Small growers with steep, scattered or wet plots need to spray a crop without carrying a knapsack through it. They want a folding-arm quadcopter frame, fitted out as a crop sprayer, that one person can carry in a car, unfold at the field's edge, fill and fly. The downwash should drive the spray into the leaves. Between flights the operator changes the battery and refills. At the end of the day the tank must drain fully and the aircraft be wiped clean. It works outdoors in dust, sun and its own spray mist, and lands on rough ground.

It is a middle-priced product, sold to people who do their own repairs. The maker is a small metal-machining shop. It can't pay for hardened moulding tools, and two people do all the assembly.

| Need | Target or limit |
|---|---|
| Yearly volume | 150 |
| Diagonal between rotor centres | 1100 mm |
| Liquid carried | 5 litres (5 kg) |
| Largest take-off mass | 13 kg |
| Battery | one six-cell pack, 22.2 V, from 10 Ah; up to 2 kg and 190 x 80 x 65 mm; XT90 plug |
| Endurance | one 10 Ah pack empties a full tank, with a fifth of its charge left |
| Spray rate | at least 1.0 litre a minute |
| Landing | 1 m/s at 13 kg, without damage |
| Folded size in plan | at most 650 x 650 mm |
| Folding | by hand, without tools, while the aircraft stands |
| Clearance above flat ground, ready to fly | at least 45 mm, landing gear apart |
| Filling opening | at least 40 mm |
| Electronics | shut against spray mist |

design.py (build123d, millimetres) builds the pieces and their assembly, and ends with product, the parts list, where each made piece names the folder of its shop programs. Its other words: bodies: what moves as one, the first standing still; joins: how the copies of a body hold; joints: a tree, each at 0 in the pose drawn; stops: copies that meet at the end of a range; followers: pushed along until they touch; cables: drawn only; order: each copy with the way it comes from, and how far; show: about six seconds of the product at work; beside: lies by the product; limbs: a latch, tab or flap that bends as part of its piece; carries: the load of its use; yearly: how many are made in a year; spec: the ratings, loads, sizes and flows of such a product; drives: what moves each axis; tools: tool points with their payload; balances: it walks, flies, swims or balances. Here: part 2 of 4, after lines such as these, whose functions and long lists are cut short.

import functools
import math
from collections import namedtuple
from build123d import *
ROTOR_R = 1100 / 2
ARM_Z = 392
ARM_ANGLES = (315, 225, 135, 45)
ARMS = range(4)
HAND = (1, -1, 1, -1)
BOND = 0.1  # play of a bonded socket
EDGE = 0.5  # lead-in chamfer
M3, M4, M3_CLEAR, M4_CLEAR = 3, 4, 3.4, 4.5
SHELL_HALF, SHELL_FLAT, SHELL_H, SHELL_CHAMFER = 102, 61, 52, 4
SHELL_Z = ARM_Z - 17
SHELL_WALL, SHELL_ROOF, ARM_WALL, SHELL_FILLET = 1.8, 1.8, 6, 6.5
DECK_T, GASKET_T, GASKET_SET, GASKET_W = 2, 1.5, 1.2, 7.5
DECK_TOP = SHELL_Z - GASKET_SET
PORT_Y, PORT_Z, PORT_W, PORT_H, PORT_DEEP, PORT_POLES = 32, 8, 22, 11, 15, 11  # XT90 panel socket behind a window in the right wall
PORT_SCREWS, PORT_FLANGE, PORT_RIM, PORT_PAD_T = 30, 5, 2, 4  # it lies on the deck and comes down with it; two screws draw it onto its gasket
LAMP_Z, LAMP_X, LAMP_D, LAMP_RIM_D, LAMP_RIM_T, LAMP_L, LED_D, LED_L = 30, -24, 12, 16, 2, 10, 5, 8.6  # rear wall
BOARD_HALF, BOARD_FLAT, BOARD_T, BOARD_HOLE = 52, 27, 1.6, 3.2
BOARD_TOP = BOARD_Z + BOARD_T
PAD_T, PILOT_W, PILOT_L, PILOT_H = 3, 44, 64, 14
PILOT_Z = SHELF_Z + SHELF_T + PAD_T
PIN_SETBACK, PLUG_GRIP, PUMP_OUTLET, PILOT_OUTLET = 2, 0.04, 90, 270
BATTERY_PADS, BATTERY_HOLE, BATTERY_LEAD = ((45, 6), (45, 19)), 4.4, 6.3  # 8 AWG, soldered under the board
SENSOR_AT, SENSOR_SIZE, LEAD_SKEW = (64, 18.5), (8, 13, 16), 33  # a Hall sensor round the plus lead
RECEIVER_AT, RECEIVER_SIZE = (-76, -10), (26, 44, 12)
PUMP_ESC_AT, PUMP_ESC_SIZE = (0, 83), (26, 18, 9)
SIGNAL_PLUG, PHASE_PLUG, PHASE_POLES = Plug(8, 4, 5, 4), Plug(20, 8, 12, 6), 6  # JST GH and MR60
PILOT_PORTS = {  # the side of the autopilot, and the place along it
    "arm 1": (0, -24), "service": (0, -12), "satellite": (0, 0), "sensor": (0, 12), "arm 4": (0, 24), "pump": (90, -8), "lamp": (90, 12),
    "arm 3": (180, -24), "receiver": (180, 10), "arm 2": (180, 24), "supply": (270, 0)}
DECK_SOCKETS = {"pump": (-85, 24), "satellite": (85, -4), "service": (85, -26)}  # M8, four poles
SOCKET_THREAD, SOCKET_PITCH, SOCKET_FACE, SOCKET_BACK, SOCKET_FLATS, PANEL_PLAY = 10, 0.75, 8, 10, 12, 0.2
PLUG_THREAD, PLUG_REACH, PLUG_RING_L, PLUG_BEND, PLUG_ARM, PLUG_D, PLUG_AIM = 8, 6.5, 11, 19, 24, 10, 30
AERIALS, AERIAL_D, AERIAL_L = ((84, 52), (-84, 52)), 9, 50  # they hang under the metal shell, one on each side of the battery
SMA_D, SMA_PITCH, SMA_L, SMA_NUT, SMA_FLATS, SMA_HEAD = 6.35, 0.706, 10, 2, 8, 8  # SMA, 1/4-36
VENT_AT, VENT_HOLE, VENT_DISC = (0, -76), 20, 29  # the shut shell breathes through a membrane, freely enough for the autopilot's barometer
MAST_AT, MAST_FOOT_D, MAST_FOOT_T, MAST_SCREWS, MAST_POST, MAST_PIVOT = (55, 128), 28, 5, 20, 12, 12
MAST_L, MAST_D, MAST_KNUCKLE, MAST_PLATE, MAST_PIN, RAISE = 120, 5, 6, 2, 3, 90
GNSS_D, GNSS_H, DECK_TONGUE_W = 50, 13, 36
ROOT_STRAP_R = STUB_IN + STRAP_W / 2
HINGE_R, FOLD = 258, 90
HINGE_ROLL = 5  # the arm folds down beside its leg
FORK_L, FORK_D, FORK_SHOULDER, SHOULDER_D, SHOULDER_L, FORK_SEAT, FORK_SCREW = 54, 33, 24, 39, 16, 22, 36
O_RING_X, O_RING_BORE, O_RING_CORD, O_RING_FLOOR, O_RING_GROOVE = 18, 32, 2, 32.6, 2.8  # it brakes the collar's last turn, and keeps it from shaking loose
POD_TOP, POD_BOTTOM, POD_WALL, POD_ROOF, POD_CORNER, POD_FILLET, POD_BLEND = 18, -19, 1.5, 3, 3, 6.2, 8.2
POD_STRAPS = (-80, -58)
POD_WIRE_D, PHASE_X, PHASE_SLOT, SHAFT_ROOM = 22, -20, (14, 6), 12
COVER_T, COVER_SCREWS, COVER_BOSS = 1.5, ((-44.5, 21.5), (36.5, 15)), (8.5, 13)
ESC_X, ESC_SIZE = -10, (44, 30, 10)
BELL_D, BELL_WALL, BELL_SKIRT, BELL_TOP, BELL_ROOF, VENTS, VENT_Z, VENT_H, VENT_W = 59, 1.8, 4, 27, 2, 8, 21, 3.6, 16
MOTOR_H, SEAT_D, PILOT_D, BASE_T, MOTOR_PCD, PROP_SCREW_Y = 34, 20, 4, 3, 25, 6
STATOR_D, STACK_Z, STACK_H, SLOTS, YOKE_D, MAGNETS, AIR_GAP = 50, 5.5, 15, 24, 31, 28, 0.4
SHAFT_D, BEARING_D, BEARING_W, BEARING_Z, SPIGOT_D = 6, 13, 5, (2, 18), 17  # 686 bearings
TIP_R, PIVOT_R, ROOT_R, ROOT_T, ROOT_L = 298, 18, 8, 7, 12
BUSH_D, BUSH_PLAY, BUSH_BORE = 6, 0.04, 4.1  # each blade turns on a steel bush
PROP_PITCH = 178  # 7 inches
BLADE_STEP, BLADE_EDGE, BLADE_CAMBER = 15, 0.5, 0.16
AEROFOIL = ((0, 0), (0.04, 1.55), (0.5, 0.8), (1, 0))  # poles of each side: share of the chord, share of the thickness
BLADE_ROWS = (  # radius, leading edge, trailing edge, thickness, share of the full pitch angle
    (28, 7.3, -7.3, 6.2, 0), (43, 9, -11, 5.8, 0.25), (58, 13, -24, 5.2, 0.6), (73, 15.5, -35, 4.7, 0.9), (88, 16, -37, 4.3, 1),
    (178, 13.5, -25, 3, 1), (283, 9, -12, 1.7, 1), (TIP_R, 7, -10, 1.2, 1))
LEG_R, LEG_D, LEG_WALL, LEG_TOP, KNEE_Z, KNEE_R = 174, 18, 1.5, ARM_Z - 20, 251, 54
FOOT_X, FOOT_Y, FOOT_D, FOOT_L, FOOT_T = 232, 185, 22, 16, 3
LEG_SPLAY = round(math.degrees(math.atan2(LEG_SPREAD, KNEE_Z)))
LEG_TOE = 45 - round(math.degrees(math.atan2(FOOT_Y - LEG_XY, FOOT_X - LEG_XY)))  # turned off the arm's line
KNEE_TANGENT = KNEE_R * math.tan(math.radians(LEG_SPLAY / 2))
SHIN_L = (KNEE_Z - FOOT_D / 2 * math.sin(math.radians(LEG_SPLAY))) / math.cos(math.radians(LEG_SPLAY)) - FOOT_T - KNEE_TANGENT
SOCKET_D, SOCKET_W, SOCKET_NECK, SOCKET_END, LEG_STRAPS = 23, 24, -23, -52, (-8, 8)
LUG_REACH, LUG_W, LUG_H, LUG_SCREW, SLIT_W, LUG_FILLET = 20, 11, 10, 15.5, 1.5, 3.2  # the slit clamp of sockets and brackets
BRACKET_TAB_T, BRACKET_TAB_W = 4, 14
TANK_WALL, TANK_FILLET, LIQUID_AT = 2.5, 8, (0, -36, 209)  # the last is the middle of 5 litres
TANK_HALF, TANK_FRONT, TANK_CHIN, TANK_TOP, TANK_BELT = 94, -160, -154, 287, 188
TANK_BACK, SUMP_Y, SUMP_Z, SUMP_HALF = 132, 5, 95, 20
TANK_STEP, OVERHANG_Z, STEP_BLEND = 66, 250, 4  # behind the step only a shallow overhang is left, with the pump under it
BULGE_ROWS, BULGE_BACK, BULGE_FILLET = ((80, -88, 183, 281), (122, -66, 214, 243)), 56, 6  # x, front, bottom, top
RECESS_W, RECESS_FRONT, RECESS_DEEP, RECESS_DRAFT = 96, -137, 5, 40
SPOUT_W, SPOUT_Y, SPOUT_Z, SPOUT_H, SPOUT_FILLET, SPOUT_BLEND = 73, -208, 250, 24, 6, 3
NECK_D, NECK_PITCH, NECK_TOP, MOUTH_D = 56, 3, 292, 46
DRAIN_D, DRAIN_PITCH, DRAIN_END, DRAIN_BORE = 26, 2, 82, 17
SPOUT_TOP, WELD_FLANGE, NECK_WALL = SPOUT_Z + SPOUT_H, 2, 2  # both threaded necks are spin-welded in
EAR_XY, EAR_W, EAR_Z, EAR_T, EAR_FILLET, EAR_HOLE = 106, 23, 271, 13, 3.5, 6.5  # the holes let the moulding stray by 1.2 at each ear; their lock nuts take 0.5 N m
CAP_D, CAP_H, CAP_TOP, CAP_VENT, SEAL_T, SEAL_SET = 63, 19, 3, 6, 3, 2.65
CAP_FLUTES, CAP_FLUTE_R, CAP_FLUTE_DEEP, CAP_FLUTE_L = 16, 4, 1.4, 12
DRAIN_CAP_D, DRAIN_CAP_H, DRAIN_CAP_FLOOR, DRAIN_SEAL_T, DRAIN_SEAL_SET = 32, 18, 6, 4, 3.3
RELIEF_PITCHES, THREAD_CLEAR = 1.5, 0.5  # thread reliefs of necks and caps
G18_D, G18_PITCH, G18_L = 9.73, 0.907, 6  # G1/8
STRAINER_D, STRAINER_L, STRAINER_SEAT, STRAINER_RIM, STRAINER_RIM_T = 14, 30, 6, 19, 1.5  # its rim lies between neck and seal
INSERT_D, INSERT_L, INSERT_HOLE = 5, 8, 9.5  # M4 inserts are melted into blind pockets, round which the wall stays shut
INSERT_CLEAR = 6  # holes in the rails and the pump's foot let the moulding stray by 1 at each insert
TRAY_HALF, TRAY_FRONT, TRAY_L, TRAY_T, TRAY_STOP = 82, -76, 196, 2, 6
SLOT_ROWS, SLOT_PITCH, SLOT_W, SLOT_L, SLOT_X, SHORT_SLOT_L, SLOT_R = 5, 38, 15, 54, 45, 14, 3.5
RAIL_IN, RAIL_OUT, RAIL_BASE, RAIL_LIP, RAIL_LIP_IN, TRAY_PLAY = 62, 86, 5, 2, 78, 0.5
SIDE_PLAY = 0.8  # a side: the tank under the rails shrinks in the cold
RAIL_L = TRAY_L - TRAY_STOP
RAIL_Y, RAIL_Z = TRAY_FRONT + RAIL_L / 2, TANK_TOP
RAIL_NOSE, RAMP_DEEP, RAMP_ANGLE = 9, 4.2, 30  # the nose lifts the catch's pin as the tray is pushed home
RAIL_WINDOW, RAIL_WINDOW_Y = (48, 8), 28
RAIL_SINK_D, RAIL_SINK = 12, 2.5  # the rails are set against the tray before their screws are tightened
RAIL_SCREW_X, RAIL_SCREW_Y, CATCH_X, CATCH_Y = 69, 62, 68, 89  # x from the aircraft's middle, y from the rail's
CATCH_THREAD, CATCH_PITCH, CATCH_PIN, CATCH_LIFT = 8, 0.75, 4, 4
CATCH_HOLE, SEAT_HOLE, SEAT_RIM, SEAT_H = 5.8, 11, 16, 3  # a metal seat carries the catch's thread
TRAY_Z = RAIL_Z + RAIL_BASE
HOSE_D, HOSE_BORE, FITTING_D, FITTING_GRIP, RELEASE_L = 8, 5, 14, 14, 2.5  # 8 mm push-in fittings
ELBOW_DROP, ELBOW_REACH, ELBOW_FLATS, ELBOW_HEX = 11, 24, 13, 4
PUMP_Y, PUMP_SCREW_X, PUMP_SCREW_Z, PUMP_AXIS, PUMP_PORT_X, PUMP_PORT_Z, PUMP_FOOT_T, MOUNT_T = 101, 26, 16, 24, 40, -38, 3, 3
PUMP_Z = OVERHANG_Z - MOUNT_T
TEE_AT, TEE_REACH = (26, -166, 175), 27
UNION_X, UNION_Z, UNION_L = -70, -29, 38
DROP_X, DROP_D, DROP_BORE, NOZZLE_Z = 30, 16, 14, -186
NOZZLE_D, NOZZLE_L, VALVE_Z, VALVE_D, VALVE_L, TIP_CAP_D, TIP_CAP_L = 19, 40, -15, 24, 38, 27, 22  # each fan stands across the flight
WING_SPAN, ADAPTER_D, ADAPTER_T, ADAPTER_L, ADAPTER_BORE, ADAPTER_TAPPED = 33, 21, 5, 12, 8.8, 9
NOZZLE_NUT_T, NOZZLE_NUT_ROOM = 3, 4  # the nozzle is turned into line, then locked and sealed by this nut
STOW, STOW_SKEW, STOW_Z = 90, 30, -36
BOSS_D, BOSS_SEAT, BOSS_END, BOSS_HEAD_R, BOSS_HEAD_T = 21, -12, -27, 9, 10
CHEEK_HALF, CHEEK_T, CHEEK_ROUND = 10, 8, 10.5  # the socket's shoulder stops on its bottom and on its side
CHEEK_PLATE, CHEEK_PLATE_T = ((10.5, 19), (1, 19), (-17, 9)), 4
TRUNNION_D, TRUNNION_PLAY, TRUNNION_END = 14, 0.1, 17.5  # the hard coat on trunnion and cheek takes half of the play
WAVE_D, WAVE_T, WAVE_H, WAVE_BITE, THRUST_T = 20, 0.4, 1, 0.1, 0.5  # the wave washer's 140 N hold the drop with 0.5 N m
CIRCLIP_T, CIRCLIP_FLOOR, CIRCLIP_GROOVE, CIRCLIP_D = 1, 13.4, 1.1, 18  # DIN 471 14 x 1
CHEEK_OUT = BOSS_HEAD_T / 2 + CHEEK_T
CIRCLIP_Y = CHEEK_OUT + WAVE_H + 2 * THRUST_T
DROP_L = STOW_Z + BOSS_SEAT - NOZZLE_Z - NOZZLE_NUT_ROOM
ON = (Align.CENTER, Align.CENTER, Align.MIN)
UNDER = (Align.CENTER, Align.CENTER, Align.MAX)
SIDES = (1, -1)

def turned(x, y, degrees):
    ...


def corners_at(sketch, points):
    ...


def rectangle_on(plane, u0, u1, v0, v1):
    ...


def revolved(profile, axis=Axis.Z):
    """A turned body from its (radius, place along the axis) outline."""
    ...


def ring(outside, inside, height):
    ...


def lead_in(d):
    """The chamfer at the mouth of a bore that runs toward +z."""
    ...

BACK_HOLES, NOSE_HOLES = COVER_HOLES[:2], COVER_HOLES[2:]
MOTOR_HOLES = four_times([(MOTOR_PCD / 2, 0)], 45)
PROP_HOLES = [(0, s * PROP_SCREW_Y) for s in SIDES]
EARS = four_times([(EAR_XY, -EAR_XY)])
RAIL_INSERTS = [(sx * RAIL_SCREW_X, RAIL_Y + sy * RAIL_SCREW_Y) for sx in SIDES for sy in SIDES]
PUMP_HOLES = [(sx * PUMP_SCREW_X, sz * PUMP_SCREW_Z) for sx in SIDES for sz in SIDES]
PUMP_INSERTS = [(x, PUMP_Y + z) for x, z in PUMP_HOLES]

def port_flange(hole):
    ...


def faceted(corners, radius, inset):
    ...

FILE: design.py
def stepped_body(inset):
    """The deep body over the sump, and the overhang behind it."""
    levels = ((TANK_TOP, TANK_HALF, TANK_FRONT, TANK_STEP), (TANK_BELT, TANK_HALF, TANK_CHIN, TANK_STEP), (SUMP_Z, SUMP_HALF, SUMP_Y - SUMP_HALF, SUMP_Y + SUMP_HALF))
    with BuildPart() as body:
        ConvexPolyhedron([(s * x, y, z) for z, x, *ends in levels for y in ends for s in SIDES])
        extrude(rectangle_on(Plane.YZ, TANK_STEP, TANK_BACK, OVERHANG_Z, TANK_TOP), amount=TANK_HALF, both=True)
        if inset:
            offset(amount=-inset, kind=Kind.INTERSECTION)
        fillet([e for e in body.edges().filter_by(Axis.X) if math.dist((e.center().Y, e.center().Z), (TANK_STEP - inset, OVERHANG_Z + inset)) < 0.01], STEP_BLEND + inset)
        fillet([e for e in body.edges() if math.dist(tuple(e.center()), (0, TANK_STEP, OVERHANG_Z)) > 2 * STEP_BLEND], TANK_FILLET - inset)
    return body.part


def lobes(places, length, width, angle, z, height, edge, inset):
    with BuildPart() as body:
        with BuildSketch(Plane.XY.offset(z + inset)):
            with Locations(*places):
                SlotCenterToCenter(length, width - 2 * inset, rotation=angle)
        extrude(amount=height - 2 * inset)
        fillet(body.edges().filter_by(Plane.XY), edge - inset)
    return body.part


INSERTS = [Pos(x, y, TANK_TOP) for x, y in RAIL_INSERTS] + [Pos(x, y, OVERHANG_Z) * Rot(180, 0, 0) for x, y in PUMP_INSERTS]


@functools.cache
def tank_form(inset):
    """The tank's outside, or with an inset of one wall the room in it."""
    with BuildPart() as form:
        add(stepped_body(inset))
        add(faceted([(s * x, y, z) for x, front, *heights in BULGE_ROWS for y in (front, BULGE_BACK) for z in heights for s in SIDES], BULGE_FILLET, inset))
        flank = inset / math.cos(math.radians(RECESS_DRAFT))
        with BuildSketch(Plane.XY.offset(TANK_TOP + 1)):
            with Locations((0, RECESS_FRONT - flank)):
                Rectangle(RECESS_W + 2 * flank, 2 * TANK_BACK - RECESS_FRONT, align=(Align.CENTER, Align.MIN))
        extrude(amount=-RECESS_DEEP - 1 - inset, taper=RECESS_DRAFT, mode=Mode.SUBTRACT)
        add(lobes([(0, TANK_FRONT)], 2 * (TANK_FRONT - SPOUT_Y), SPOUT_W, 90, SPOUT_Z, SPOUT_H, SPOUT_FILLET, inset))
        fillet(form.edges(Select.NEW), SPOUT_BLEND + inset)
        add(lobes([(s * TANK_HALF, t * EAR_XY) for s in SIDES for t in SIDES], 2 * (EAR_XY - TANK_HALF), EAR_W, 0, EAR_Z, EAR_T, EAR_FILLET, inset))
        with Locations(*[(x, y, EAR_Z - 1) for x, y in EARS]):
            Cylinder(EAR_HOLE / 2 + inset, EAR_T + 2, align=ON, mode=Mode.SUBTRACT)
        with Locations(*INSERTS):
            add(revolved([(0, 0), (INSERT_D / 2 + inset, 0), (INSERT_D / 2 + inset, -INSERT_HOLE - inset / 2), *[((INSERT_D + inset) / 2, -INSERT_HOLE - inset)] * bool(inset), (0, -INSERT_HOLE - inset)]), mode=Mode.SUBTRACT)
    return form.part


def make_tank():
    with BuildPart() as tank:
        add(tank_form(0))
        add(tank_form(TANK_WALL), mode=Mode.SUBTRACT)
        with Locations((0, SPOUT_Y, SPOUT_TOP)):
            Cylinder(MOUTH_D / 2 + NECK_WALL, 2 * TANK_WALL, align=UNDER, mode=Mode.SUBTRACT)
        with Locations((0, SUMP_Y, SUMP_Z)):
            Cylinder(DRAIN_BORE / 2 + NECK_WALL, 2 * TANK_WALL, align=ON, mode=Mode.SUBTRACT)
    return tank.part


def neck_outside(d, pitch, height, bore):
    """From the seal's face down: thread, relief, weld flange and the pilot that stands in the tank's wall."""
    depth = 0.6 * pitch + THREAD_CLEAR
    root, relief, flange, pilot = d / 2 - depth, WELD_FLANGE + RELIEF_PITCHES * pitch, d / 2 + WELD_FLANGE, bore / 2 + NECK_WALL
    return [(root, height), (d / 2, height - depth), (d / 2, relief), (root, relief), (root, WELD_FLANGE), (flange, WELD_FLANGE), (flange, 0), (pilot, 0), (pilot, -TANK_WALL)]


FILLER_NECK, DRAIN_NECK = (NECK_D, NECK_PITCH, NECK_TOP - SPOUT_TOP, MOUTH_D), (DRAIN_D, DRAIN_PITCH, SUMP_Z - DRAIN_END, DRAIN_BORE)
FILLER_MOUTH = [(MOUTH_D / 2, NECK_TOP - SPOUT_TOP)]
DRAIN_MOUTH = [(r, SUMP_Z - DRAIN_END - z) for r, z in ((STRAINER_RIM / 2 + 0.2, 0), (STRAINER_RIM / 2 + 0.2, STRAINER_RIM_T), (DRAIN_BORE / 2, STRAINER_RIM_T))]


def tank_neck(sizes, mouth):
    return revolved([*mouth[::-1], *neck_outside(*sizes), (mouth[-1][0], -TANK_WALL)])


def make_filler_neck():
    return tank_neck(FILLER_NECK, FILLER_MOUTH)


def make_drain_neck():
    return tank_neck(DRAIN_NECK, DRAIN_MOUTH)


def cap_outside(d, height):
    return [(d / 2 - EDGE, 0), (d / 2, EDGE), (d / 2, height - 2), (d / 2 - 2, height)]


def cap_inside(d, pitch, depth):
    """From the mouth in: plain skirt, thread and relief."""
    clear, relief = (d + THREAD_CLEAR) / 2, depth - RELIEF_PITCHES * pitch
    return [(clear, 0), (clear, pitch - THREAD_CLEAR / 2), (d / 2, pitch), (d / 2, relief), (clear, relief), (clear, depth)]


def screw_cap(d, height, thread_d, pitch, depth, hole):
    return revolved([(hole / 2, depth), *cap_inside(thread_d, pitch, depth)[::-1], *cap_outside(d, height), (hole / 2, height)])


def make_filler_cap():  # its hole takes the breather valve
    with BuildPart() as cap:
        add(screw_cap(CAP_D, CAP_H, NECK_D, NECK_PITCH, CAP_H - CAP_TOP, CAP_VENT))
        with Locations((0, 0, CAP_H)), PolarLocations(CAP_D / 2 - CAP_FLUTE_DEEP + CAP_FLUTE_R, CAP_FLUTES):
            Cylinder(CAP_FLUTE_R, CAP_FLUTE_L, align=UNDER, mode=Mode.SUBTRACT)
    return cap.part


def make_drain_cap():
    return screw_cap(DRAIN_CAP_D, DRAIN_CAP_H, DRAIN_D, DRAIN_PITCH, DRAIN_CAP_H - DRAIN_CAP_FLOOR, G18_D)


def make_filler_seal():
    return ring(NECK_D - NECK_PITCH + 1, MOUTH_D - 4, SEAL_T)


def make_drain_seal():
    return ring(DRAIN_D - DRAIN_PITCH, STRAINER_D, DRAIN_SEAL_T)


def make_pump_mount():
    return ring(12, M4_CLEAR, MOUNT_T)


def make_tray():
    with BuildPart() as tray:
        with BuildSketch() as plan:
            Rectangle(2 * TRAY_HALF, RAIL_L)
            with Locations((0, RAIL_L / 2)):
                Rectangle(2 * RAIL_OUT, TRAY_STOP, align=(Align.CENTER, Align.MIN))  # shoulders that stop on the rails
            chamfer(plan.vertices().group_by(Axis.Y)[0], 2)
            fillet(plan.vertices().group_by(Axis.Y)[-1], 3)
            fillet(corners_at(plan, [(s * TRAY_HALF, RAIL_L / 2) for s in SIDES]), 1.1)
            with Locations((0, -TRAY_STOP / 2)):
                with GridLocations(2 * SLOT_X, SLOT_PITCH, 2, SLOT_ROWS):
                    RectangleRounded(SLOT_L, SLOT_W, SLOT_R, mode=Mode.SUBTRACT)
                with GridLocations(0, SLOT_PITCH, 1, SLOT_ROWS):
                    RectangleRounded(SHORT_SLOT_L, SLOT_W, SLOT_R, mode=Mode.SUBTRACT)
            with Locations((CATCH_X, CATCH_Y)):
                Circle(SEAT_HOLE / 2, mode=Mode.SUBTRACT)
        extrude(amount=TRAY_T)
    return tray.part


SEAT_END = 0.1 - TRAY_T
SEAT_OUTSIDE = [(SEAT_HOLE / 2 - BOND - 0.3, SEAT_END), (SEAT_HOLE / 2 - BOND, SEAT_END + 0.3), (SEAT_HOLE / 2 - BOND, 0), (SEAT_RIM / 2, 0), (SEAT_RIM / 2, SEAT_H)]


def make_catch_seat():
    return revolved([(CATCH_THREAD / 2, SEAT_END), *SEAT_OUTSIDE, (CATCH_THREAD / 2, SEAT_H)])


def make_tray_rail():
    groove_x, groove_top = TRAY_HALF + SIDE_PLAY, RAIL_BASE + TRAY_T + TRAY_PLAY
    with BuildPart() as rail:
        with BuildSketch(Plane.XZ):
            Polygon((RAIL_IN, 0), (RAIL_OUT, 0), (RAIL_OUT, groove_top + RAIL_LIP), (RAIL_LIP_IN, groove_top + RAIL_LIP), (RAIL_LIP_IN, groove_top),
                    (groove_x, groove_top), (groove_x, RAIL_BASE), (RAIL_IN, RAIL_BASE), align=None)
        extrude(amount=RAIL_L / 2, both=True)
        with BuildSketch(Plane.YZ.offset(RAIL_IN)):
            end = RAIL_L / 2 + RAIL_NOSE
            nose = [(end, 0), (end, RAIL_BASE - RAMP_DEEP), (end - RAMP_DEEP / math.tan(math.radians(RAMP_ANGLE)), RAIL_BASE)]
            Polygon(*nose, *[(-y, z) for y, z in nose[::-1]], align=None)
        extrude(amount=RAIL_OUT - RAIL_IN)
        with BuildSketch():
            with Locations(*[(RAIL_SCREW_X, s * RAIL_WINDOW_Y) for s in SIDES]):
                SlotOverall(*RAIL_WINDOW, rotation=90)
        extrude(amount=RAIL_BASE, mode=Mode.SUBTRACT)
        with Locations(*[(RAIL_SCREW_X, s * RAIL_SCREW_Y, RAIL_BASE) for s in SIDES]):
            CounterBoreHole(INSERT_CLEAR / 2, RAIL_SINK_D / 2, RAIL_SINK, RAIL_BASE)
        with Locations(*[(CATCH_X, s * CATCH_Y, RAIL_BASE) for s in SIDES]):
            Hole(CATCH_HOLE / 2, RAIL_BASE)
    return rail.part


# Nozzle drops


def nozzle_bracket():
    """A plate under the pod's nose, with the cheek in which the drop's trunnion turns; the origin lies on that axis."""
    top = POD_BOTTOM - COVER_T - STOW_Z
    with BuildPart() as bracket:
        with BuildSketch(Plane.XY.offset(top).rotated((0, 0, -STOW_SKEW))) as plate:
            Polygon(*CHEEK_PLATE, *[(x, -y) for x, y in CHEEK_PLATE[::-1]], align=None)
            fillet(plate.vertices(), POD_CORNER)
            with Locations(*[(x - DROP_X, y) for x, y in NOSE_HOLES]):
                Circle(M3_CLEAR / 2, mode=Mode.SUBTRACT)
        extrude(amount=-CHEEK_PLATE_T)
        with BuildSketch(Plane.XZ.offset(-CHEEK_OUT)) as cheek:
            Polygon((-CHEEK_HALF, -CHEEK_HALF), (CHEEK_HALF, -CHEEK_HALF), (CHEEK_HALF, top), (-CHEEK_HALF, top), align=None)
            fillet(corners_at(cheek, [(-CHEEK_HALF, -CHEEK_HALF)]), CHEEK_ROUND)
            Circle(TRUNNION_D / 2, mode=Mode.SUBTRACT)
        extrude(amount=CHEEK_T)
    return bracket.part


def make_right_nozzle_bracket():
    return nozzle_bracket()


def make_left_nozzle_bracket():
    with BuildPart() as bracket:
        add(mirror(nozzle_bracket(), Plane.XZ, mode=Mode.PRIVATE))
    return bracket.part


TRUNNION_R, DROP_SEAT = (TRUNNION_D - TRUNNION_PLAY) / 2, DROP_D + 2 * BOND
TRUNNION = [(0, 0), (TRUNNION_R, 0), (TRUNNION_R, CIRCLIP_Y - CIRCLIP_GROOVE + CIRCLIP_T), (CIRCLIP_FLOOR / 2, CIRCLIP_Y - CIRCLIP_GROOVE + CIRCLIP_T), (CIRCLIP_FLOOR / 2, CIRCLIP_Y + CIRCLIP_T),
            (TRUNNION_R, CIRCLIP_Y + CIRCLIP_T), (TRUNNION_R, TRUNNION_END - EDGE), (TRUNNION_R - EDGE, TRUNNION_END), (0, TRUNNION_END)]


def make_nozzle_socket():
    """The drop tube's socket; its flat head carries the trunnion, with a G1/8 port."""
    with BuildPart() as socket:
        with BuildSketch(Plane.XZ):
            Circle(BOSS_HEAD_R)
            Rectangle(2 * BOSS_HEAD_R, CHEEK_HALF, align=(Align.CENTER, Align.MAX))
        extrude(amount=BOSS_HEAD_T / 2, both=True)
        with Locations((0, 0, BOSS_END)):
            Cylinder(BOSS_D / 2, -BOSS_END - CHEEK_HALF, align=ON)
            Cylinder(DROP_SEAT / 2, BOSS_SEAT - BOSS_END, align=ON, mode=Mode.SUBTRACT)
            add(lead_in(DROP_SEAT), mode=Mode.SUBTRACT)
        with Locations(Rot(-90, 0, 0)):
            add(revolved(TRUNNION))
        with Locations(Pos(0, TRUNNION_END, 0) * Rot(90, 0, 0)):
            Cylinder(G18_D / 2, ADAPTER_TAPPED, align=ON, mode=Mode.SUBTRACT)
            Cylinder(ADAPTER_BORE / 2, ADAPTER_TAPPED + 2, align=ON, mode=Mode.SUBTRACT)
            Cylinder(HOSE_BORE / 2, TRUNNION_END + HOSE_BORE / 2, align=ON, mode=Mode.SUBTRACT)
        with Locations((0, 0, BOSS_SEAT)):
            Cylinder(HOSE_BORE / 2, HOSE_BORE / 2 - BOSS_SEAT, align=ON, mode=Mode.SUBTRACT)
    return socket.part


def make_drop_tube():
    return ring(DROP_D, DROP_BORE, DROP_L)


ADAPTER_R = (DROP_BORE - 2 * BOND) / 2
ADAPTER_OUTSIDE = [(ADAPTER_R - EDGE, ADAPTER_L), (ADAPTER_R, ADAPTER_L - EDGE), (ADAPTER_R, 0), (ADAPTER_D / 2, 0), (ADAPTER_D / 2, -ADAPTER_T)]


def make_nozzle_adapter():  # G1/8, so that the nozzle screws off
    end = ADAPTER_TAPPED - ADAPTER_T
    return revolved([(ADAPTER_BORE / 2, ADAPTER_L), *ADAPTER_OUTSIDE, (G18_D / 2, -ADAPTER_T), (G18_D / 2, end), (ADAPTER_BORE / 2, end)])


# Bought: outrunner, with its inside


def make_motor_base():
    with BuildPart() as base:
        top = BEARING_Z[1] + BEARING_W
        add(revolved([(BEARING_D / 2, 0), (BELL_D / 2 - 1, 0), (BELL_D / 2, 1), (BELL_D / 2, BASE_T), (YOKE_D / 2, BASE_T), (YOKE_D / 2, STACK_Z),
                      (SPIGOT_D / 2, STACK_Z), (SPIGOT_D / 2, top), (BEARING_D / 2, top), (BEARING_D / 2, BEARING_Z[1]), (BEARING_D / 2 - 1, BEARING_Z[1]),
                      (BEARING_D / 2 - 1, BEARING_Z[0] + BEARING_W), (BEARING_D / 2, BEARING_Z[0] + BEARING_W)]))
        with Locations(*MOTOR_HOLES):
            Cylinder(M3 / 2, STACK_Z, align=ON, mode=Mode.SUBTRACT)
        with BuildSketch():
            with Locations((PHASE_X, 0)):
                SlotOverall(*PHASE_SLOT, rotation=90)
        extrude(amount=BASE_T, mode=Mode.SUBTRACT)
    return base.part


@functools.cache
def make_motor_stator():
    with BuildPart() as stator:
        with BuildSketch(Plane.XY.offset(STACK_Z)):
            Circle(STATOR_D / 2)
            Circle(STATOR_D / 2 - 1.2, mode=Mode.SUBTRACT)
            with PolarLocations(STATOR_D / 2, SLOTS, start_angle=180 / SLOTS):
                Rectangle(4, 1.4, mode=Mode.SUBTRACT)
            with PolarLocations((STATOR_D + YOKE_D) / 4 - 0.5, SLOTS):
                Rectangle((STATOR_D - YOKE_D) / 2, 2.2)
            Circle(YOKE_D / 2)
            Circle(SPIGOT_D / 2, mode=Mode.SUBTRACT)
        extrude(amount=STACK_H)
    return stator.part


def make_motor_windings():
    with BuildPart() as coils:
        with BuildSketch(Plane.XY.offset(BASE_T)):
            Circle(STATOR_D / 2 - 1.4)
            with PolarLocations(STATOR_D / 2, SLOTS, start_angle=180 / SLOTS):
                Rectangle(14, 0.8, mode=Mode.SUBTRACT)
            Circle(YOKE_D / 2 + 0.3, mode=Mode.SUBTRACT)
        extrude(amount=VENT_Z + VENT_H - BASE_T - 0.3)
        add(make_motor_stator(), mode=Mode.SUBTRACT)
    return coils.part


def make_motor_bell():
    r, under = BELL_D / 2, BELL_TOP - BELL_ROOF
    with BuildPart() as bell:
        add(revolved([(0, 0.3), (SHAFT_D / 2 - 0.02, 0.3), (SHAFT_D / 2 - 0.02, 1.1), (SHAFT_D / 2 - 0.5, 1.1), (SHAFT_D / 2 - 0.5, 1.9), (SHAFT_D / 2 - 0.02, 1.9),
                      (SHAFT_D / 2 - 0.02, BEARING_Z[1] + BEARING_W + 0.1), (SHAFT_D / 2 + 1, BEARING_Z[1] + BEARING_W + 0.1), (SHAFT_D / 2 + 1, under),
                      (r - BELL_WALL, under), (r - BELL_WALL, BELL_SKIRT), (r, BELL_SKIRT), (r, BELL_TOP - 1.5), (r - 1.5, BELL_TOP), (SEAT_D / 2, BELL_TOP),
                      (SEAT_D / 2, MOTOR_H), (PILOT_D / 2, MOTOR_H), (PILOT_D / 2, MOTOR_H + 5), (0, MOTOR_H + 5)]))
        with Locations((0, 0, VENT_Z)):
            with PolarLocations(r, VENTS):
                Box(8, VENT_W, VENT_H, align=ON, mode=Mode.SUBTRACT)
        with Locations(*[(x, y, MOTOR_H) for x, y in PROP_HOLES]):
            Cylinder(M3 / 2, 7, align=UNDER, mode=Mode.SUBTRACT)
    return bell.part


def make_motor_magnets():
    with BuildPart() as magnets:
        with BuildSketch(Plane.XY.offset(STACK_Z)):
            Circle(BELL_D / 2 - BELL_WALL)
            Circle(STATOR_D / 2 + AIR_GAP, mode=Mode.SUBTRACT)
            with PolarLocations(STATOR_D / 2 + AIR_GAP, MAGNETS):
                Rectangle(3.6, 1, mode=Mode.SUBTRACT)
        extrude(amount=STACK_H)
    return magnets.part


def make_motor_bearing():
    return ring(BEARING_D, SHAFT_D, BEARING_W)


def make_lead_sleeve():
    with BuildPart() as sleeve:
        with BuildSketch(Plane.XY.offset(BASE_T)):
            with Locations((PHASE_X, 0)):
                SlotOverall(*[size + 0.1 for size in PHASE_SLOT], rotation=90)
                SlotOverall(*[size - 2 for size in PHASE_SLOT], rotation=90, mode=Mode.SUBTRACT)
        extrude(amount=-BASE_T - POD_ROOF - 2)
    return sleeve.part


def make_motor_clip():
    return ring(9, SHAFT_D - 1, 0.7)


# Bought: propeller blades


def blade_section(r, hand):
    """The aerofoil at radius r; toward the root it loses camber and pitch, and its edges thicken."""
    inner, outer = next(pair for pair in zip(BLADE_ROWS, BLADE_ROWS[1:]) if r <= pair[1][0])
    _, lead, trail, thick, share = (a + (b - a) * (r - inner[0]) / (outer[0] - inner[0]) for a, b in zip(inner, outer))
    angle, chord, foil = share * math.degrees(math.atan2(PROP_PITCH, 2 * math.pi * r)), lead - trail, min(1, 2 * share)
    edge = BLADE_EDGE + (1 - foil) * thick / 2

    def point(side, along, full):
        y, z = turned(lead - chord * along, side * (edge + (thick - edge) * full) / 2 + foil * BLADE_CAMBER * chord * along * (1 - along), angle)
        return r - PIVOT_R, hand * y, z + ROOT_T / 2 - foil

    back, face = ([point(side, *pole) for pole in AEROFOIL] for side in SIDES)
    return Face(Wire([Edge.make_bezier(*back), Edge.make_line(back[-1], face[-1]), Edge.make_bezier(*face[::-1]), Edge.make_line(face[0], back[0])]))


def make_blade(hand):
    with BuildPart() as blade:
        with BuildSketch():
            Circle(ROOT_R)
            Rectangle(ROOT_L, 2 * ROOT_R, align=(Align.MIN, Align.CENTER))
            Circle(BUSH_D / 2 + 0.05, mode=Mode.SUBTRACT)
        extrude(amount=ROOT_T)
        loft([blade_section(r, hand) for r in range(BLADE_ROWS[0][0], TIP_R + 1, BLADE_STEP)])
    return blade.part


def make_anticlockwise_blade():
    return make_blade(1)


def make_clockwise_blade():
    return make_blade(-1)


# Bought: electrics


def case(width, length, height, corner=2):
    with BuildPart() as box:
        with BuildSketch():
            RectangleRounded(width, length, corner)
        extrude(amount=height)
        chamfer(box.edges().group_by(Axis.Z)[-1], 0.8)
    return box.part


def plug_nose(kind, under=0):
    """What enters the socket, along -x; two cut corners key it."""
    with BuildPart() as nose:
        with BuildSketch(Plane.YZ) as section:
            Rectangle(kind.width - 1 - under, kind.height - 1 - under)
            chamfer(section.vertices().group_by(Axis.Y)[-1], kind.height / 4)
        extrude(amount=-kind.depth)
    return nose.part


def keyed_plug(kind):
    with BuildPart() as plug:
        Box(kind.length, kind.width, kind.height, align=(Align.MIN, Align.CENTER, Align.CENTER))
        add(plug_nose(kind))
    return plug.part


PHASE_PORT = Pos(ESC_SIZE[0] / 2, 0, ESC_SIZE[2] / 2 - 0.5)
SIGNAL_PORTS = {name: Rot(0, 0, side) * Pos((PILOT_L if side % 180 else PILOT_W) / 2, along, PILOT_H / 2) for name, (side, along) in PILOT_PORTS.items()}


def make_speed_controller():
    with BuildPart() as esc:
        add(case(*ESC_SIZE))
        with Locations((-PHASE_PLUG.depth / 2, 0, ESC_SIZE[2])):
            with GridLocations(0, 4, 1, 6):
                Box(ESC_SIZE[0] - 8 - PHASE_PLUG.depth, 2, 2, align=UNDER, mode=Mode.SUBTRACT)
        with Locations(PHASE_PORT):
            add(plug_nose(PHASE_PLUG, PLUG_GRIP), mode=Mode.SUBTRACT)
    return esc.part


def make_autopilot():
    with BuildPart() as pilot:
        add(case(PILOT_W, PILOT_L, PILOT_H, 4))
        with Locations(*SIGNAL_PORTS.values()):
            add(plug_nose(SIGNAL_PLUG, PLUG_GRIP), mode=Mode.SUBTRACT)
    return pilot.part


def make_current_sensor():
    with BuildPart() as sensor:
        add(case(*SENSOR_SIZE))
        with Locations(Pos(0, 0, SHELL_Z + PORT_Z - DECK_TOP) * Rot(0, 90, 0)):
            Cylinder(BATTERY_LEAD / 2 + 1, SENSOR_SIZE[0], mode=Mode.SUBTRACT)
    return sensor.part


def make_receiver():
    return case(*RECEIVER_SIZE)


def make_pump_controller():
    return case(*PUMP_ESC_SIZE)

def make_satellite_unit():
    return revolved([(0, 0), (GNSS_D / 2, 0), (GNSS_D / 2, GNSS_H - 4), (GNSS_D / 2 - 5, GNSS_H), (0, GNSS_H)])


def make_mast_foot():
    """Its slot stops the mast lying and standing; the origin lies on the pivot."""
    with BuildPart() as foot:
        with BuildSketch(Plane.XY.offset(-MAST_PIVOT)):
            Circle(MAST_FOOT_D / 2)
            with GridLocations(0, MAST_SCREWS, 1, 2):
                Circle(M3 / 2, mode=Mode.SUBTRACT)
        extrude(amount=MAST_FOOT_T)
        with Locations((0, 0, -MAST_PIVOT)):
            add(case(MAST_POST, MAST_POST, MAST_PIVOT + MAST_POST / 2))
        extrude(rectangle_on(Plane.XZ, -MAST_POST, MAST_KNUCKLE / 2, -MAST_KNUCKLE / 2, MAST_POST), amount=(MAST_KNUCKLE + BOND) / 2, both=True, mode=Mode.SUBTRACT)
        Cylinder(MAST_PIN / 2, MAST_POST, rotation=(90, 0, 0))
    return foot.part


def make_mast():
    with BuildPart() as mast:
        with BuildSketch(Plane.XZ):
            Circle(MAST_KNUCKLE / 2 - BOND)
            Rectangle(2 * MAST_POST, MAST_KNUCKLE, align=(Align.MAX, Align.CENTER))
            Circle((MAST_PIN + BOND) / 2, mode=Mode.SUBTRACT)
        extrude(amount=MAST_KNUCKLE / 2, both=True)
        add(revolved([(0, -MAST_POST), (MAST_D / 2, -MAST_POST), (MAST_D / 2, MAST_PLATE - MAST_L), (GNSS_D / 3, MAST_PLATE - MAST_L), (GNSS_D / 3, -MAST_L), (0, -MAST_L)], Axis.X))
    return mast.part


def make_battery_port():
    """Its face lies on z = 0."""
    with BuildPart() as port:
        extrude(port_flange(M3), amount=-PORT_FLANGE)
        with BuildSketch():
            RectangleRounded(PORT_W, PORT_H, 2)
        extrude(amount=-PORT_DEEP)
        with BuildSketch():
            RectangleRounded(PORT_W - 2, PORT_H - 2, 1.5)
            with GridLocations(PORT_POLES, 0, 2, 1):
                Circle(2.25, mode=Mode.SUBTRACT)
        extrude(amount=-10, mode=Mode.SUBTRACT)
    return port.part


def make_deck_socket():
    """Its flange seals on z = 0, and the plug comes from +z."""
    with BuildPart() as socket:
        add(ring(SOCKET_THREAD, PLUG_THREAD, SOCKET_FACE))
        Cylinder(PLUG_THREAD / 2, SOCKET_BACK, align=UNDER)
        with BuildSketch():
            RegularPolygon(SOCKET_FLATS / 2, 6, major_radius=False)
        extrude(amount=-3)
    return socket.part


def make_plug_ring():
    return revolved([(PLUG_THREAD / 2 - 0.7, 0), (PLUG_THREAD / 2, 0), (PLUG_THREAD / 2, PLUG_REACH), (PLUG_D / 2, PLUG_REACH), (PLUG_D / 2, PLUG_RING_L), (PLUG_THREAD / 2 - 0.7, PLUG_RING_L)])


def make_plug_body():
    with BuildPart() as body:
        add(revolved([(0, 0), (PLUG_THREAD / 2 - 0.75, 0), (PLUG_THREAD / 2 - 0.75, PLUG_RING_L), (PLUG_D / 2, PLUG_RING_L), (PLUG_D / 2, PLUG_BEND + PLUG_D / 2), (0, PLUG_BEND + PLUG_D / 2)]))
        with Locations(Pos(0, 0, PLUG_BEND) * Rot(0, 90, 0)):
            Cone(PLUG_D / 2 - 0.5, PLUG_D / 2 - 2, PLUG_ARM, align=ON)
    return body.part


def make_socket_cap():
    return revolved([(0, 0), (PLUG_THREAD / 2, 0), (PLUG_THREAD / 2, PLUG_REACH), (SOCKET_FLATS / 2, PLUG_REACH), (SOCKET_FLATS / 2, PLUG_RING_L), (0, PLUG_RING_L)])


def make_aerial_socket():
    with BuildPart() as socket:
        Cylinder(SMA_D / 2, SMA_L, align=ON)
        with BuildSketch():
            RegularPolygon(SMA_FLATS / 2, 6, major_radius=False)
        extrude(amount=-SMA_HEAD)
    return socket.part


AERIAL_GRIP = SMA_L - DECK_T - SMA_NUT - 1


def make_aerial():
    r = AERIAL_D / 2
    return revolved([(SMA_D / 2, 0), (r, 0), (r, 12), (r - 1, AERIAL_L - 1), (r - 2, AERIAL_L), (0, AERIAL_L), (0, AERIAL_GRIP), (SMA_D / 2, AERIAL_GRIP)])


def make_vent_membrane():
    return revolved([(0, 0), (VENT_DISC / 2, 0), (VENT_DISC / 2, 0.3), (0, 0.3)])


def board_socket(kind):
    with BuildPart() as socket:
        Box(kind.length - kind.grip, kind.width, kind.height, align=(Align.MIN, Align.CENTER, Align.MIN))
        with Locations((0, 0, kind.height / 2)):
            Box(kind.length, kind.width - 2, kind.height - 2, align=(Align.MIN, Align.CENTER, Align.CENTER))
        with Locations((PIN_SETBACK, 0, 0)), GridLocations(0, kind.pitch, 1, kind.poles):
            Cylinder(kind.hole / 2 - 0.15, BOARD_T + 1, align=UNDER)
    return socket.part


def lead_plug(kind):
    with BuildPart() as plug:
        with Locations((kind.length - kind.grip, 0, kind.height / 2)):
            Box(kind.plug_length, kind.width, kind.height, align=(Align.MIN, Align.CENTER, Align.CENTER))
            Box(kind.grip, kind.width - 2 - PLUG_GRIP, kind.height - 2 - PLUG_GRIP, align=(Align.MIN, Align.CENTER, Align.CENTER), mode=Mode.SUBTRACT)
    return plug.part


def make_status_led():
    with BuildPart() as led:
        Cylinder(2.9, 1, align=ON)
        Cylinder(LED_D / 2, LED_L - LED_D / 2, align=ON)
        with Locations((0, 0, LED_L - LED_D / 2)):
            Sphere(LED_D / 2)
        Box(3, 0.5, 4, align=UNDER)
    return led.part


# Bought: pump, fittings, nozzles and hoses


def push_in_bore(mouth):
    """The socket of a push-in port along z, and the passage from the origin to it."""
    return revolved([(0, -HOSE_BORE / 2), (HOSE_BORE / 2, -HOSE_BORE / 2), (HOSE_BORE / 2, mouth - FITTING_GRIP), (HOSE_D / 2, mouth - FITTING_GRIP), (HOSE_D / 2, mouth), (0, mouth)])


def push_in_body(ways, reach):
    with BuildPart() as body:
        with Locations(*ways):
            add(revolved([(0, -FITTING_D / 2 + 1), (FITTING_D / 2 - 1.5, -FITTING_D / 2 + 1), (FITTING_D / 2 - 1.5, reach - FITTING_GRIP), (FITTING_D / 2, reach - FITTING_GRIP + 2),
                          (FITTING_D / 2, reach - RELEASE_L), (0, reach - RELEASE_L)]))
        with Locations(*ways):
            add(push_in_bore(reach), mode=Mode.SUBTRACT)
            add(Pos(0, 0, reach - RELEASE_L) * make_release_collar(), mode=Mode.SUBTRACT)
    return body.part


ALONG_X = [Rot(0, 90 * s, 0) for s in SIDES]
TEE_WAYS = [*ALONG_X, Rot(180, 0, 0)]


def make_hose_tee():
    return push_in_body(TEE_WAYS, TEE_REACH)


def make_hose_union():
    return push_in_body(ALONG_X, UNION_L / 2)


def make_release_collar():
    r = HOSE_D / 2
    return revolved([(r, -5), (r + 1.6, -5), (r + 1.6, -3.5), (r + 0.8, -3.5), (r + 0.8, 0), (FITTING_D / 2 - 0.5, 0), (FITTING_D / 2 - 0.5, RELEASE_L), (r, RELEASE_L)])


def elbow_stem(play):
    """The elbow turns on it, and is kept by its bead."""
    r, end = FITTING_D / 2 - 3.5 + play, -ELBOW_HEX - 3
    return revolved([(0, 0), (r, 0), (r, end + 1 + play), (r + 0.8, end + 1 + play), (r + 0.8, end), (0, end)])


def make_elbow_stud():
    with BuildPart() as stud:
        with BuildSketch():
            RegularPolygon(ELBOW_FLATS / 2, 6, major_radius=False)
        extrude(amount=-ELBOW_HEX)
        Cylinder(G18_D / 2, G18_L, align=ON)
        add(elbow_stem(0))
        Cylinder(HOSE_BORE / 2 - 0.1, 2 * ELBOW_DROP, mode=Mode.SUBTRACT)
    return stud.part


def make_elbow_body():
    with BuildPart() as elbow:
        with Locations((0, 0, -ELBOW_DROP)):
            Cylinder(FITTING_D / 2 - 1, ELBOW_DROP - ELBOW_HEX, align=ON)
            add(push_in_body(ALONG_X[:1], ELBOW_REACH))
            with Locations(ALONG_X[0]):
                add(push_in_bore(ELBOW_REACH), mode=Mode.SUBTRACT)
            Cylinder(HOSE_BORE / 2 - 0.1, ELBOW_DROP, align=ON, mode=Mode.SUBTRACT)
        add(elbow_stem(BOND / 4), mode=Mode.SUBTRACT)
        Cylinder(FITTING_D, ELBOW_HEX, align=UNDER, mode=Mode.SUBTRACT)
    return elbow.part


def make_strainer():
    with BuildPart() as strainer:
        add(revolved([(STRAINER_D / 2 - 1, 0), (STRAINER_RIM / 2, 0), (STRAINER_RIM / 2, STRAINER_RIM_T), (DRAIN_BORE / 2 - 0.2, STRAINER_RIM_T), (DRAIN_BORE / 2 - 0.2, STRAINER_SEAT),
                      (STRAINER_D / 2, STRAINER_SEAT + 2), (STRAINER_D / 2, STRAINER_L), (0, STRAINER_L), (0, STRAINER_L - 1), (STRAINER_D / 2 - 1, STRAINER_L - 1)]))
        with Locations((0, 0, STRAINER_SEAT + 3)):
            with PolarLocations(STRAINER_D / 2, 8):
                Box(4, 2, STRAINER_L - STRAINER_SEAT - 6, align=ON, mode=Mode.SUBTRACT)
    return strainer.part


def make_breather_valve():
    r = CAP_VENT / 2
    return revolved([(1, 1.2), (r + 1, 1.2), (2 * r, 0.4), (2 * r, 0), (r, 0), (r, -CAP_TOP), (r + 0.6, -CAP_TOP), (2, -CAP_TOP - 5), (1, -CAP_TOP - 5)])


def make_pump():
    """Foot on y = 0, motor toward +z, and the head with a port to each side."""
    with BuildPart() as pump:
        with BuildSketch(Plane.XZ):
            RectangleRounded(2 * PUMP_SCREW_X + 12, 2 * PUMP_SCREW_Z + 12, 6)
            with Locations(*PUMP_HOLES):
                Circle(INSERT_CLEAR / 2, mode=Mode.SUBTRACT)
        extrude(amount=-PUMP_FOOT_T)
        Box(20, PUMP_AXIS, 2 * PUMP_SCREW_Z, align=(Align.CENTER, Align.MIN, Align.CENTER))
        with Locations((0, PUMP_AXIS, PUMP_PORT_Z)):
            Cylinder(18, 68, align=ON)
            with Locations((0, 0, -12)):
                add(case(42, 42, 30, 8))
            with Locations(*ALONG_X):
                Cylinder(FITTING_D / 2, PUMP_PORT_X, align=ON)
                add(push_in_bore(PUMP_PORT_X), mode=Mode.SUBTRACT)
    return pump.part


NOZZLE_INLET = G18_L + NOZZLE_NUT_ROOM - ADAPTER_T


def bayonet_rim():
    return Pos(0, 0, -6) * ring(NOZZLE_D + 1, NOZZLE_D - 2, 2)


def make_nozzle_body():
    with BuildPart() as body:
        add(revolved([(0, NOZZLE_INLET), (G18_D / 2, NOZZLE_INLET), (G18_D / 2, -ADAPTER_T), (NOZZLE_D / 2, -ADAPTER_T),
                      (NOZZLE_D / 2, -27), (NOZZLE_D / 2 + 1, -28), (NOZZLE_D / 2 + 1, -31), (NOZZLE_D / 2 - 1, -32), (NOZZLE_D / 2 - 1, -NOZZLE_L - 8), (0, -NOZZLE_L - 8)]))
        with Locations(Pos(0, 0, VALVE_Z) * Rot(0, -90, 0)):  # the anti-drip diaphragm valve
            add(revolved([(0, 0), (NOZZLE_D / 2 - 1, 0), (NOZZLE_D / 2 - 1, 12), (VALVE_D / 2 + 1, 13), (VALVE_D / 2 + 1, 25), (VALVE_D / 2 - 2, 27),
                          (VALVE_D / 2 - 3, VALVE_L), (0, VALVE_L)]))
        add(Pos(0, 0, -NOZZLE_L) * bayonet_rim())
        Cylinder(HOSE_BORE / 2, 4 * NOZZLE_L, mode=Mode.SUBTRACT)
    return body.part


def make_nozzle_cap():
    with BuildPart() as cap:
        add(revolved([(0, 0), (TIP_CAP_D / 2, 0), (TIP_CAP_D / 2, -12), (TIP_CAP_D / 2 - 3, -TIP_CAP_L + 3), (5, -TIP_CAP_L + 3), (4, -TIP_CAP_L), (0, -TIP_CAP_L)]))
        with Locations((0, 0, -2)):
            Box(3, WING_SPAN, TIP_CAP_L - 5, align=UNDER)
        Cylinder(NOZZLE_D / 2 - 1, 8, align=UNDER, mode=Mode.SUBTRACT)
        add(bayonet_rim(), mode=Mode.SUBTRACT)
        Cylinder(HOSE_BORE / 2, TIP_CAP_L - 2, align=UNDER, mode=Mode.SUBTRACT)
        Cylinder(0.75, TIP_CAP_L, align=UNDER, mode=Mode.SUBTRACT)
    return cap.part


def hose(*corners):
    """A hose from the bottom of one push-in socket to the bottom of another, bent as widely as it can be at each corner."""
    points = [Vector(p) for p in corners]
    runs = [b - a for a, b in zip(points, points[1:])]
    room = [run.length - FITTING_GRIP - 1 if n in (0, len(runs) - 1) else 0.49 * run.length for n, run in enumerate(runs)]
    with BuildPart() as tube:
        with BuildLine() as path:
            last = points[0]
            for n, corner in enumerate(points[1:-1]):
                arriving, leaving, reach = runs[n].normalized(), runs[n + 1].normalized(), min(room[n:n + 2])
                Line(last, corner - arriving * reach)
                last = corner + leaving * reach
                TangentArc(corner - arriving * reach, last, tangent=arriving)
            Line(last, points[-1])
        with BuildSketch(Plane(points[0], z_dir=runs[0])):
            Circle(HOSE_D / 2)
            Circle(HOSE_BORE / 2, mode=Mode.SUBTRACT)
        sweep(path=path.line)
    return tube.part


DRAIN_CAP_Z = DRAIN_END - DRAIN_SEAL_SET - DRAIN_CAP_FLOOR
ELBOW_Z, PORT_LINE = DRAIN_CAP_Z - ELBOW_DROP, (PUMP_Y - PUMP_PORT_Z, PUMP_Z - PUMP_AXIS)


def make_suction_hose():
    return hose((ELBOW_REACH - FITTING_GRIP, SUMP_Y, ELBOW_Z), (70, SUMP_Y, ELBOW_Z), (122, 25, 92), (98, 95, 135), (88, *PORT_LINE), (PUMP_PORT_X - FITTING_GRIP, *PORT_LINE))


def make_pressure_hose():
    x, y, z = TEE_AT
    return hose((FITTING_GRIP - PUMP_PORT_X, *PORT_LINE), (-84, *PORT_LINE), (-70, 85, 120), (-112, -15, 88), (-92, -100, 76), (-35, -152, 82), (x, y, 112), (x, y, z - TEE_REACH + FITTING_GRIP))


SWIVEL_Y = TRUNNION_END + ELBOW_DROP
FEED_CORNER = Vector(DROP_X - SWIVEL_Y / math.sin(math.radians(STOW_SKEW)), 0, UNION_Z)  # in the pod's frame, where the union's line meets the elbow's
FEED_RUN = Vector(*turned(0, SWIVEL_Y, STOW_SKEW), STOW_Z) + Vector(DROP_X, 0, 0) - FEED_CORNER


def make_feed_hose():
    seat = Vector(FEED_RUN.X, math.hypot(FEED_RUN.Y, FEED_RUN.Z), 0).normalized() * (FEED_RUN.length - ELBOW_REACH + FITTING_GRIP)
    return hose((UNION_X + UNION_L / 2 - FITTING_GRIP - FEED_CORNER.X, 0, 0), (0, 0, 0), seat)


# Bought: fasteners and small parts


def screw(d, length, head, key):
    """head: its (radius, z) outline from the shank outward and up; key: across the flats of its socket."""
    top = head[-1][1]
    with BuildPart() as bolt:
        add(revolved([(0, -length), (d / 2 - 0.35, -length), (d / 2, 0.35 - length), *head, (0, top)]))
        with BuildSketch(Plane.XY.offset(top)):
            RegularPolygon(key / 2, 6, major_radius=False)
        extrude(amount=-0.35 * d, mode=Mode.SUBTRACT)
    return bolt.part


def button_screw(d, length):  # ISO 7380
    return screw(d, length, [(d / 2, 0), (0.95 * d, 0), (0.95 * d, 0.1 * d), (0.78 * d, 0.34 * d), (0.42 * d, 0.55 * d)], {M3: 2, M4: 2.5}[d])


def flanged_screw(length):  # ISO 7380-2 M4
    return screw(M4, length, [(M4 / 2, 0), (4.7, 0), (4.7, 0.8), (3.5, 0.8), (2.9, 1.6), (1.7, 2.2)], 2.5)


def hexagon(flats, height, bore):
    with BuildPart() as nut:
        with BuildSketch():
            RegularPolygon(flats / 2, 6, major_radius=False)
            Circle(bore / 2, mode=Mode.SUBTRACT)
        extrude(amount=height)
    return nut.part


def lock_nut(d):  # ISO 10511
    flats, body, height = {M3: (5.5, 2.4, 4), M4: (7, 3.2, 5)}[d]
    with BuildPart() as nut:
        add(hexagon(flats, body, d))
        add(ring(flats - 0.4, d, height))
    return nut.part


HEXAGON_STANDOFF_M = 3  # thread, major diameter
HEXAGON_STANDOFF_L = 12  # length
HEXAGON_STANDOFF_AF = 5.5  # width across flats
HEXAGON_STANDOFF_DEPTH = 6.0  # thread depth from each end; half of L where it runs right through


def make_hexagon_standoff_standoff():
    up = (Align.CENTER, Align.CENTER, Align.MIN)
    with BuildPart() as standoff:
        Cylinder(0.59 * HEXAGON_STANDOFF_AF, HEXAGON_STANDOFF_L, align=up)
        chamfer(standoff.edges().filter_by(GeomType.CIRCLE), 0.08 * HEXAGON_STANDOFF_AF)  # turned ends, which cut the hexagon's corners
        with BuildSketch():
            RegularPolygon(HEXAGON_STANDOFF_AF / 2, 6, major_radius=False, rotation=30)
        extrude(amount=HEXAGON_STANDOFF_L, mode=Mode.INTERSECT)
        with Locations((0, 0, 0), (0, 0, HEXAGON_STANDOFF_L - HEXAGON_STANDOFF_DEPTH)):
            Cylinder(HEXAGON_STANDOFF_M / 2, HEXAGON_STANDOFF_DEPTH, align=up, mode=Mode.SUBTRACT)  # threads, at their major diameter
    return standoff.part


HEXAGON_STANDOFF_MALE_M = 3  # both threads, major diameter
HEXAGON_STANDOFF_MALE_PITCH = 0.5  # thread pitch
HEXAGON_STANDOFF_MALE_L = 15  # length of the hexagon, the height that it gives
HEXAGON_STANDOFF_MALE_STUD = 6  # stud length
HEXAGON_STANDOFF_MALE_AF = 5.5  # width across flats
HEXAGON_STANDOFF_MALE_DEPTH = 6  # female thread depth


def make_hexagon_standoff_male_standoff():
    up, down = (Align.CENTER, Align.CENTER, Align.MIN), (Align.CENTER, Align.CENTER, Align.MAX)
    with BuildPart() as standoff:
        Cylinder(0.59 * HEXAGON_STANDOFF_MALE_AF, HEXAGON_STANDOFF_MALE_L, align=up)
        chamfer(standoff.edges().filter_by(GeomType.CIRCLE), 0.08 * HEXAGON_STANDOFF_MALE_AF)  # turned ends, which cut the hexagon's corners
        with BuildSketch():
            RegularPolygon(HEXAGON_STANDOFF_MALE_AF / 2, 6, major_radius=False, rotation=30)
        extrude(amount=HEXAGON_STANDOFF_MALE_L, mode=Mode.INTERSECT)
        with Locations((0, 0, HEXAGON_STANDOFF_MALE_L)):
            Cylinder(HEXAGON_STANDOFF_MALE_M / 2, HEXAGON_STANDOFF_MALE_DEPTH, align=down, mode=Mode.SUBTRACT)  # female thread, at its major diameter
        Cylinder(HEXAGON_STANDOFF_MALE_M / 2 - 0.65 * HEXAGON_STANDOFF_MALE_PITCH, 1.5 * HEXAGON_STANDOFF_MALE_PITCH, align=down)  # undercut
        with Locations((0, 0, -1.5 * HEXAGON_STANDOFF_MALE_PITCH)):
            Cylinder(HEXAGON_STANDOFF_MALE_M / 2, HEXAGON_STANDOFF_MALE_STUD - 1.5 * HEXAGON_STANDOFF_MALE_PITCH, align=down)  # stud
        chamfer(standoff.edges().group_by(Axis.Z)[0], 0.6 * HEXAGON_STANDOFF_MALE_PITCH)
    return standoff.part


def dowel(d, length):  # ISO 2338
    return revolved([(0, 0), (0.4 * d, 0), (d / 2, d / 10), (d / 2, length - d / 10), (0.4 * d, length), (0, length)])


def make_o_ring():
    with BuildPart() as o_ring:
        Torus((O_RING_BORE + O_RING_CORD) / 2, O_RING_CORD / 2)
    return o_ring.part


def make_insert():
    return revolved([(M4 / 2, 0), (INSERT_D / 2, 0), (INSERT_D / 2, -INSERT_L), (M4 / 2, -INSERT_L)])


def make_wave_washer():
    wave = (WAVE_H - WAVE_T) / 2 + WAVE_BITE
    rims = [Edge.make_spline([(*turned(d / 2, 0, a), wave - WAVE_BITE + wave * math.cos(math.radians(3 * a))) for a in range(0, 360, 10)], periodic=True) for d in (TRUNNION_D + 0.2, WAVE_D)]
    with BuildPart() as washer:
        extrude(Face.make_surface_from_curves(*rims), amount=WAVE_T, dir=(0, 0, 1))
    return washer.part


def make_circlip():
    with BuildPart() as clip:
        add(ring(CIRCLIP_D, CIRCLIP_FLOOR, CIRCLIP_T))
        Box(3, CIRCLIP_D, CIRCLIP_T, align=(Align.CENTER, Align.MIN, Align.MIN), mode=Mode.SUBTRACT)
    return clip.part


def make_foot():
    return revolved([(0, 0), (FOOT_D / 2, 0), (FOOT_D / 2, FOOT_L - 2), (FOOT_D / 2 - 1, FOOT_L), (LEG_D / 2 - 0.3, FOOT_L), (LEG_D / 2 - 0.3, FOOT_T), (0, FOOT_T)])


def make_catch_body():
    with BuildPart() as body:
        add(hexagon(10, 6, CATCH_PIN + 0.05))
        with Locations((0, 0, SEAT_END - SEAT_H)):
            add(ring(CATCH_THREAD, CATCH_PIN + 0.05, SEAT_H - SEAT_END))
    return body.part


def make_catch_pin():
    tip = -SEAT_H - TRAY_T - CATCH_LIFT + 0.5
    return revolved([(0, tip), (CATCH_PIN / 2 - EDGE, tip), (CATCH_PIN / 2, tip + EDGE), (CATCH_PIN / 2, 6), (4.5, 6), (4.5, 11), (7, 13), (7, 16), (5.5, 18), (0, 18)])


# Places

FLIP = Rot(180, 0, 0)
FACING_X, FACING_Y = Rot(0, 90, 0), Rot(-90, 0, 0)


def arm(k):
    return Pos(0, 0, ARM_Z) * Rot(0, 0, ARM_ANGLES[k])


def hinge(k):
    return arm(k) * Pos(HINGE_R, 0, 0) * Rot(-HAND[k] * HINGE_ROLL, 0, 0)


def clip_place(k):
    return hinge(k) * Pos(-FORK_SCREW, 0, 0)


def pod(k):
    return arm(k) * Pos(ROTOR_R, 0, 0)


def motor(k):
    return pod(k) * Pos(0, 0, POD_TOP)


def bell(k):
    return motor(k) * Rot(0, 0, 90)


def hub(k):
    return bell(k) * Pos(0, 0, MOTOR_H)


def pivot(k, j):
    return hub(k) * Rot(0, 0, 180 * j) * Pos(PIVOT_R, 0, 0)


def leg_socket(k):
    return arm(k) * Pos(LEG_R, 0, 0) * Rot(0, 0, 90 + 90 * HAND[k])


def leg(k):
    return arm(k) * Pos(LEG_R, 0, LEG_TOP - ARM_Z) * Rot(0, 0, HAND[k] * LEG_TOE)


def foot(k):
    return leg(k) * Pos(0, 0, KNEE_Z - LEG_TOP) * Rot(0, -LEG_SPLAY, 0) * Pos(0, 0, -KNEE_TANGENT - SHIN_L - FOOT_T)


def bracket(k):
    return arm(k) * Pos(LEG_R, 0, EAR_Z - BRACKET_TAB_T - ARM_Z) * Rot(0, 0, -90)


def cover(k):
    return pod(k) * Pos(0, 0, POD_BOTTOM - COVER_T)


def knee(k):
    return pod(k) * Pos(DROP_X, 0, STOW_Z) * Rot(0, 0, HAND[k] * STOW_SKEW)


def drop_socket(k):
    return knee(k) * Rot(0, 0, 90 - 90 * HAND[k])


def trunnion(k, along):
    return drop_socket(k) * FACING_Y * Pos(0, 0, along)


def swivel(k):
    """The elbow on the trunnion's end, with its port toward the union."""
    aim = Vector(-FEED_RUN.X, -HAND[k] * FEED_RUN.Y, -FEED_RUN.Z)
    inward = Vector(*turned(0, -HAND[k], HAND[k] * STOW_SKEW), 0)
    return pod(k) * Location(Plane(Vector(DROP_X, 0, STOW_Z) - inward * TRUNNION_END, x_dir=aim, z_dir=inward))


def nozzle(k):
    return pod(k) * Pos(DROP_X, 0, NOZZLE_Z)


def union(k):
    return pod(k) * Pos(UNION_X, 0, UNION_Z)


def deck_socket(name):
    return Pos(*DECK_SOCKETS[name], DECK_TOP) * FLIP


def deck_plug(name):
    """Its cable points aft and outward."""
    return deck_socket(name) * Pos(0, 0, SOCKET_FACE - PLUG_REACH) * Rot(0, 0, math.copysign(PLUG_AIM, DECK_SOCKETS[name][0]) - 90)


def signal_port(name):
    return Pos(0, 0, PILOT_Z) * SIGNAL_PORTS[name]


def phase_port(k):
    return pod(k) * Pos(ESC_X, 0, POD_BOTTOM) * PHASE_PORT


def outlet(angle, kind):
    return Rot(0, 0, angle) * Pos(kind.radial, 0, BOARD_TOP)


STRAPS = ([arm(k) * Pos(ROOT_STRAP_R, 0, 0) * FLIP for k in ARMS] + [arm(k) * Pos(LEG_R + x, 0, 0) for k in ARMS for x in LEG_STRAPS]
          + [pod(k) * Pos(x, 0, 0) * FLIP for k in ARMS for x in POD_STRAPS])
BLADES = [(k, j) for k in ARMS for j in range(2)]
CLAMP_SCREW = Pos(LUG_W / 2, LUG_SCREW, LUG_H / 2) * FACING_X
PORT = Pos(SHELL_HALF, PORT_Y, SHELL_Z + PORT_Z) * Rot(0, 90, 90)
PORT_FACE = SHELL_HALF - SHELL_WALL - GASKET_SET
LAMP = Pos(LAMP_X, SHELL_HALF, SHELL_Z + LAMP_Z) * FACING_Y
ELBOW = Pos(0, SUMP_Y, DRAIN_CAP_Z)
CATCH = Pos(CATCH_X, RAIL_Y + CATCH_Y, TRAY_Z + TRAY_T + SEAT_H)
PUMP = Pos(0, PUMP_Y, PUMP_Z) * Rot(0, 0, 180) * FACING_Y
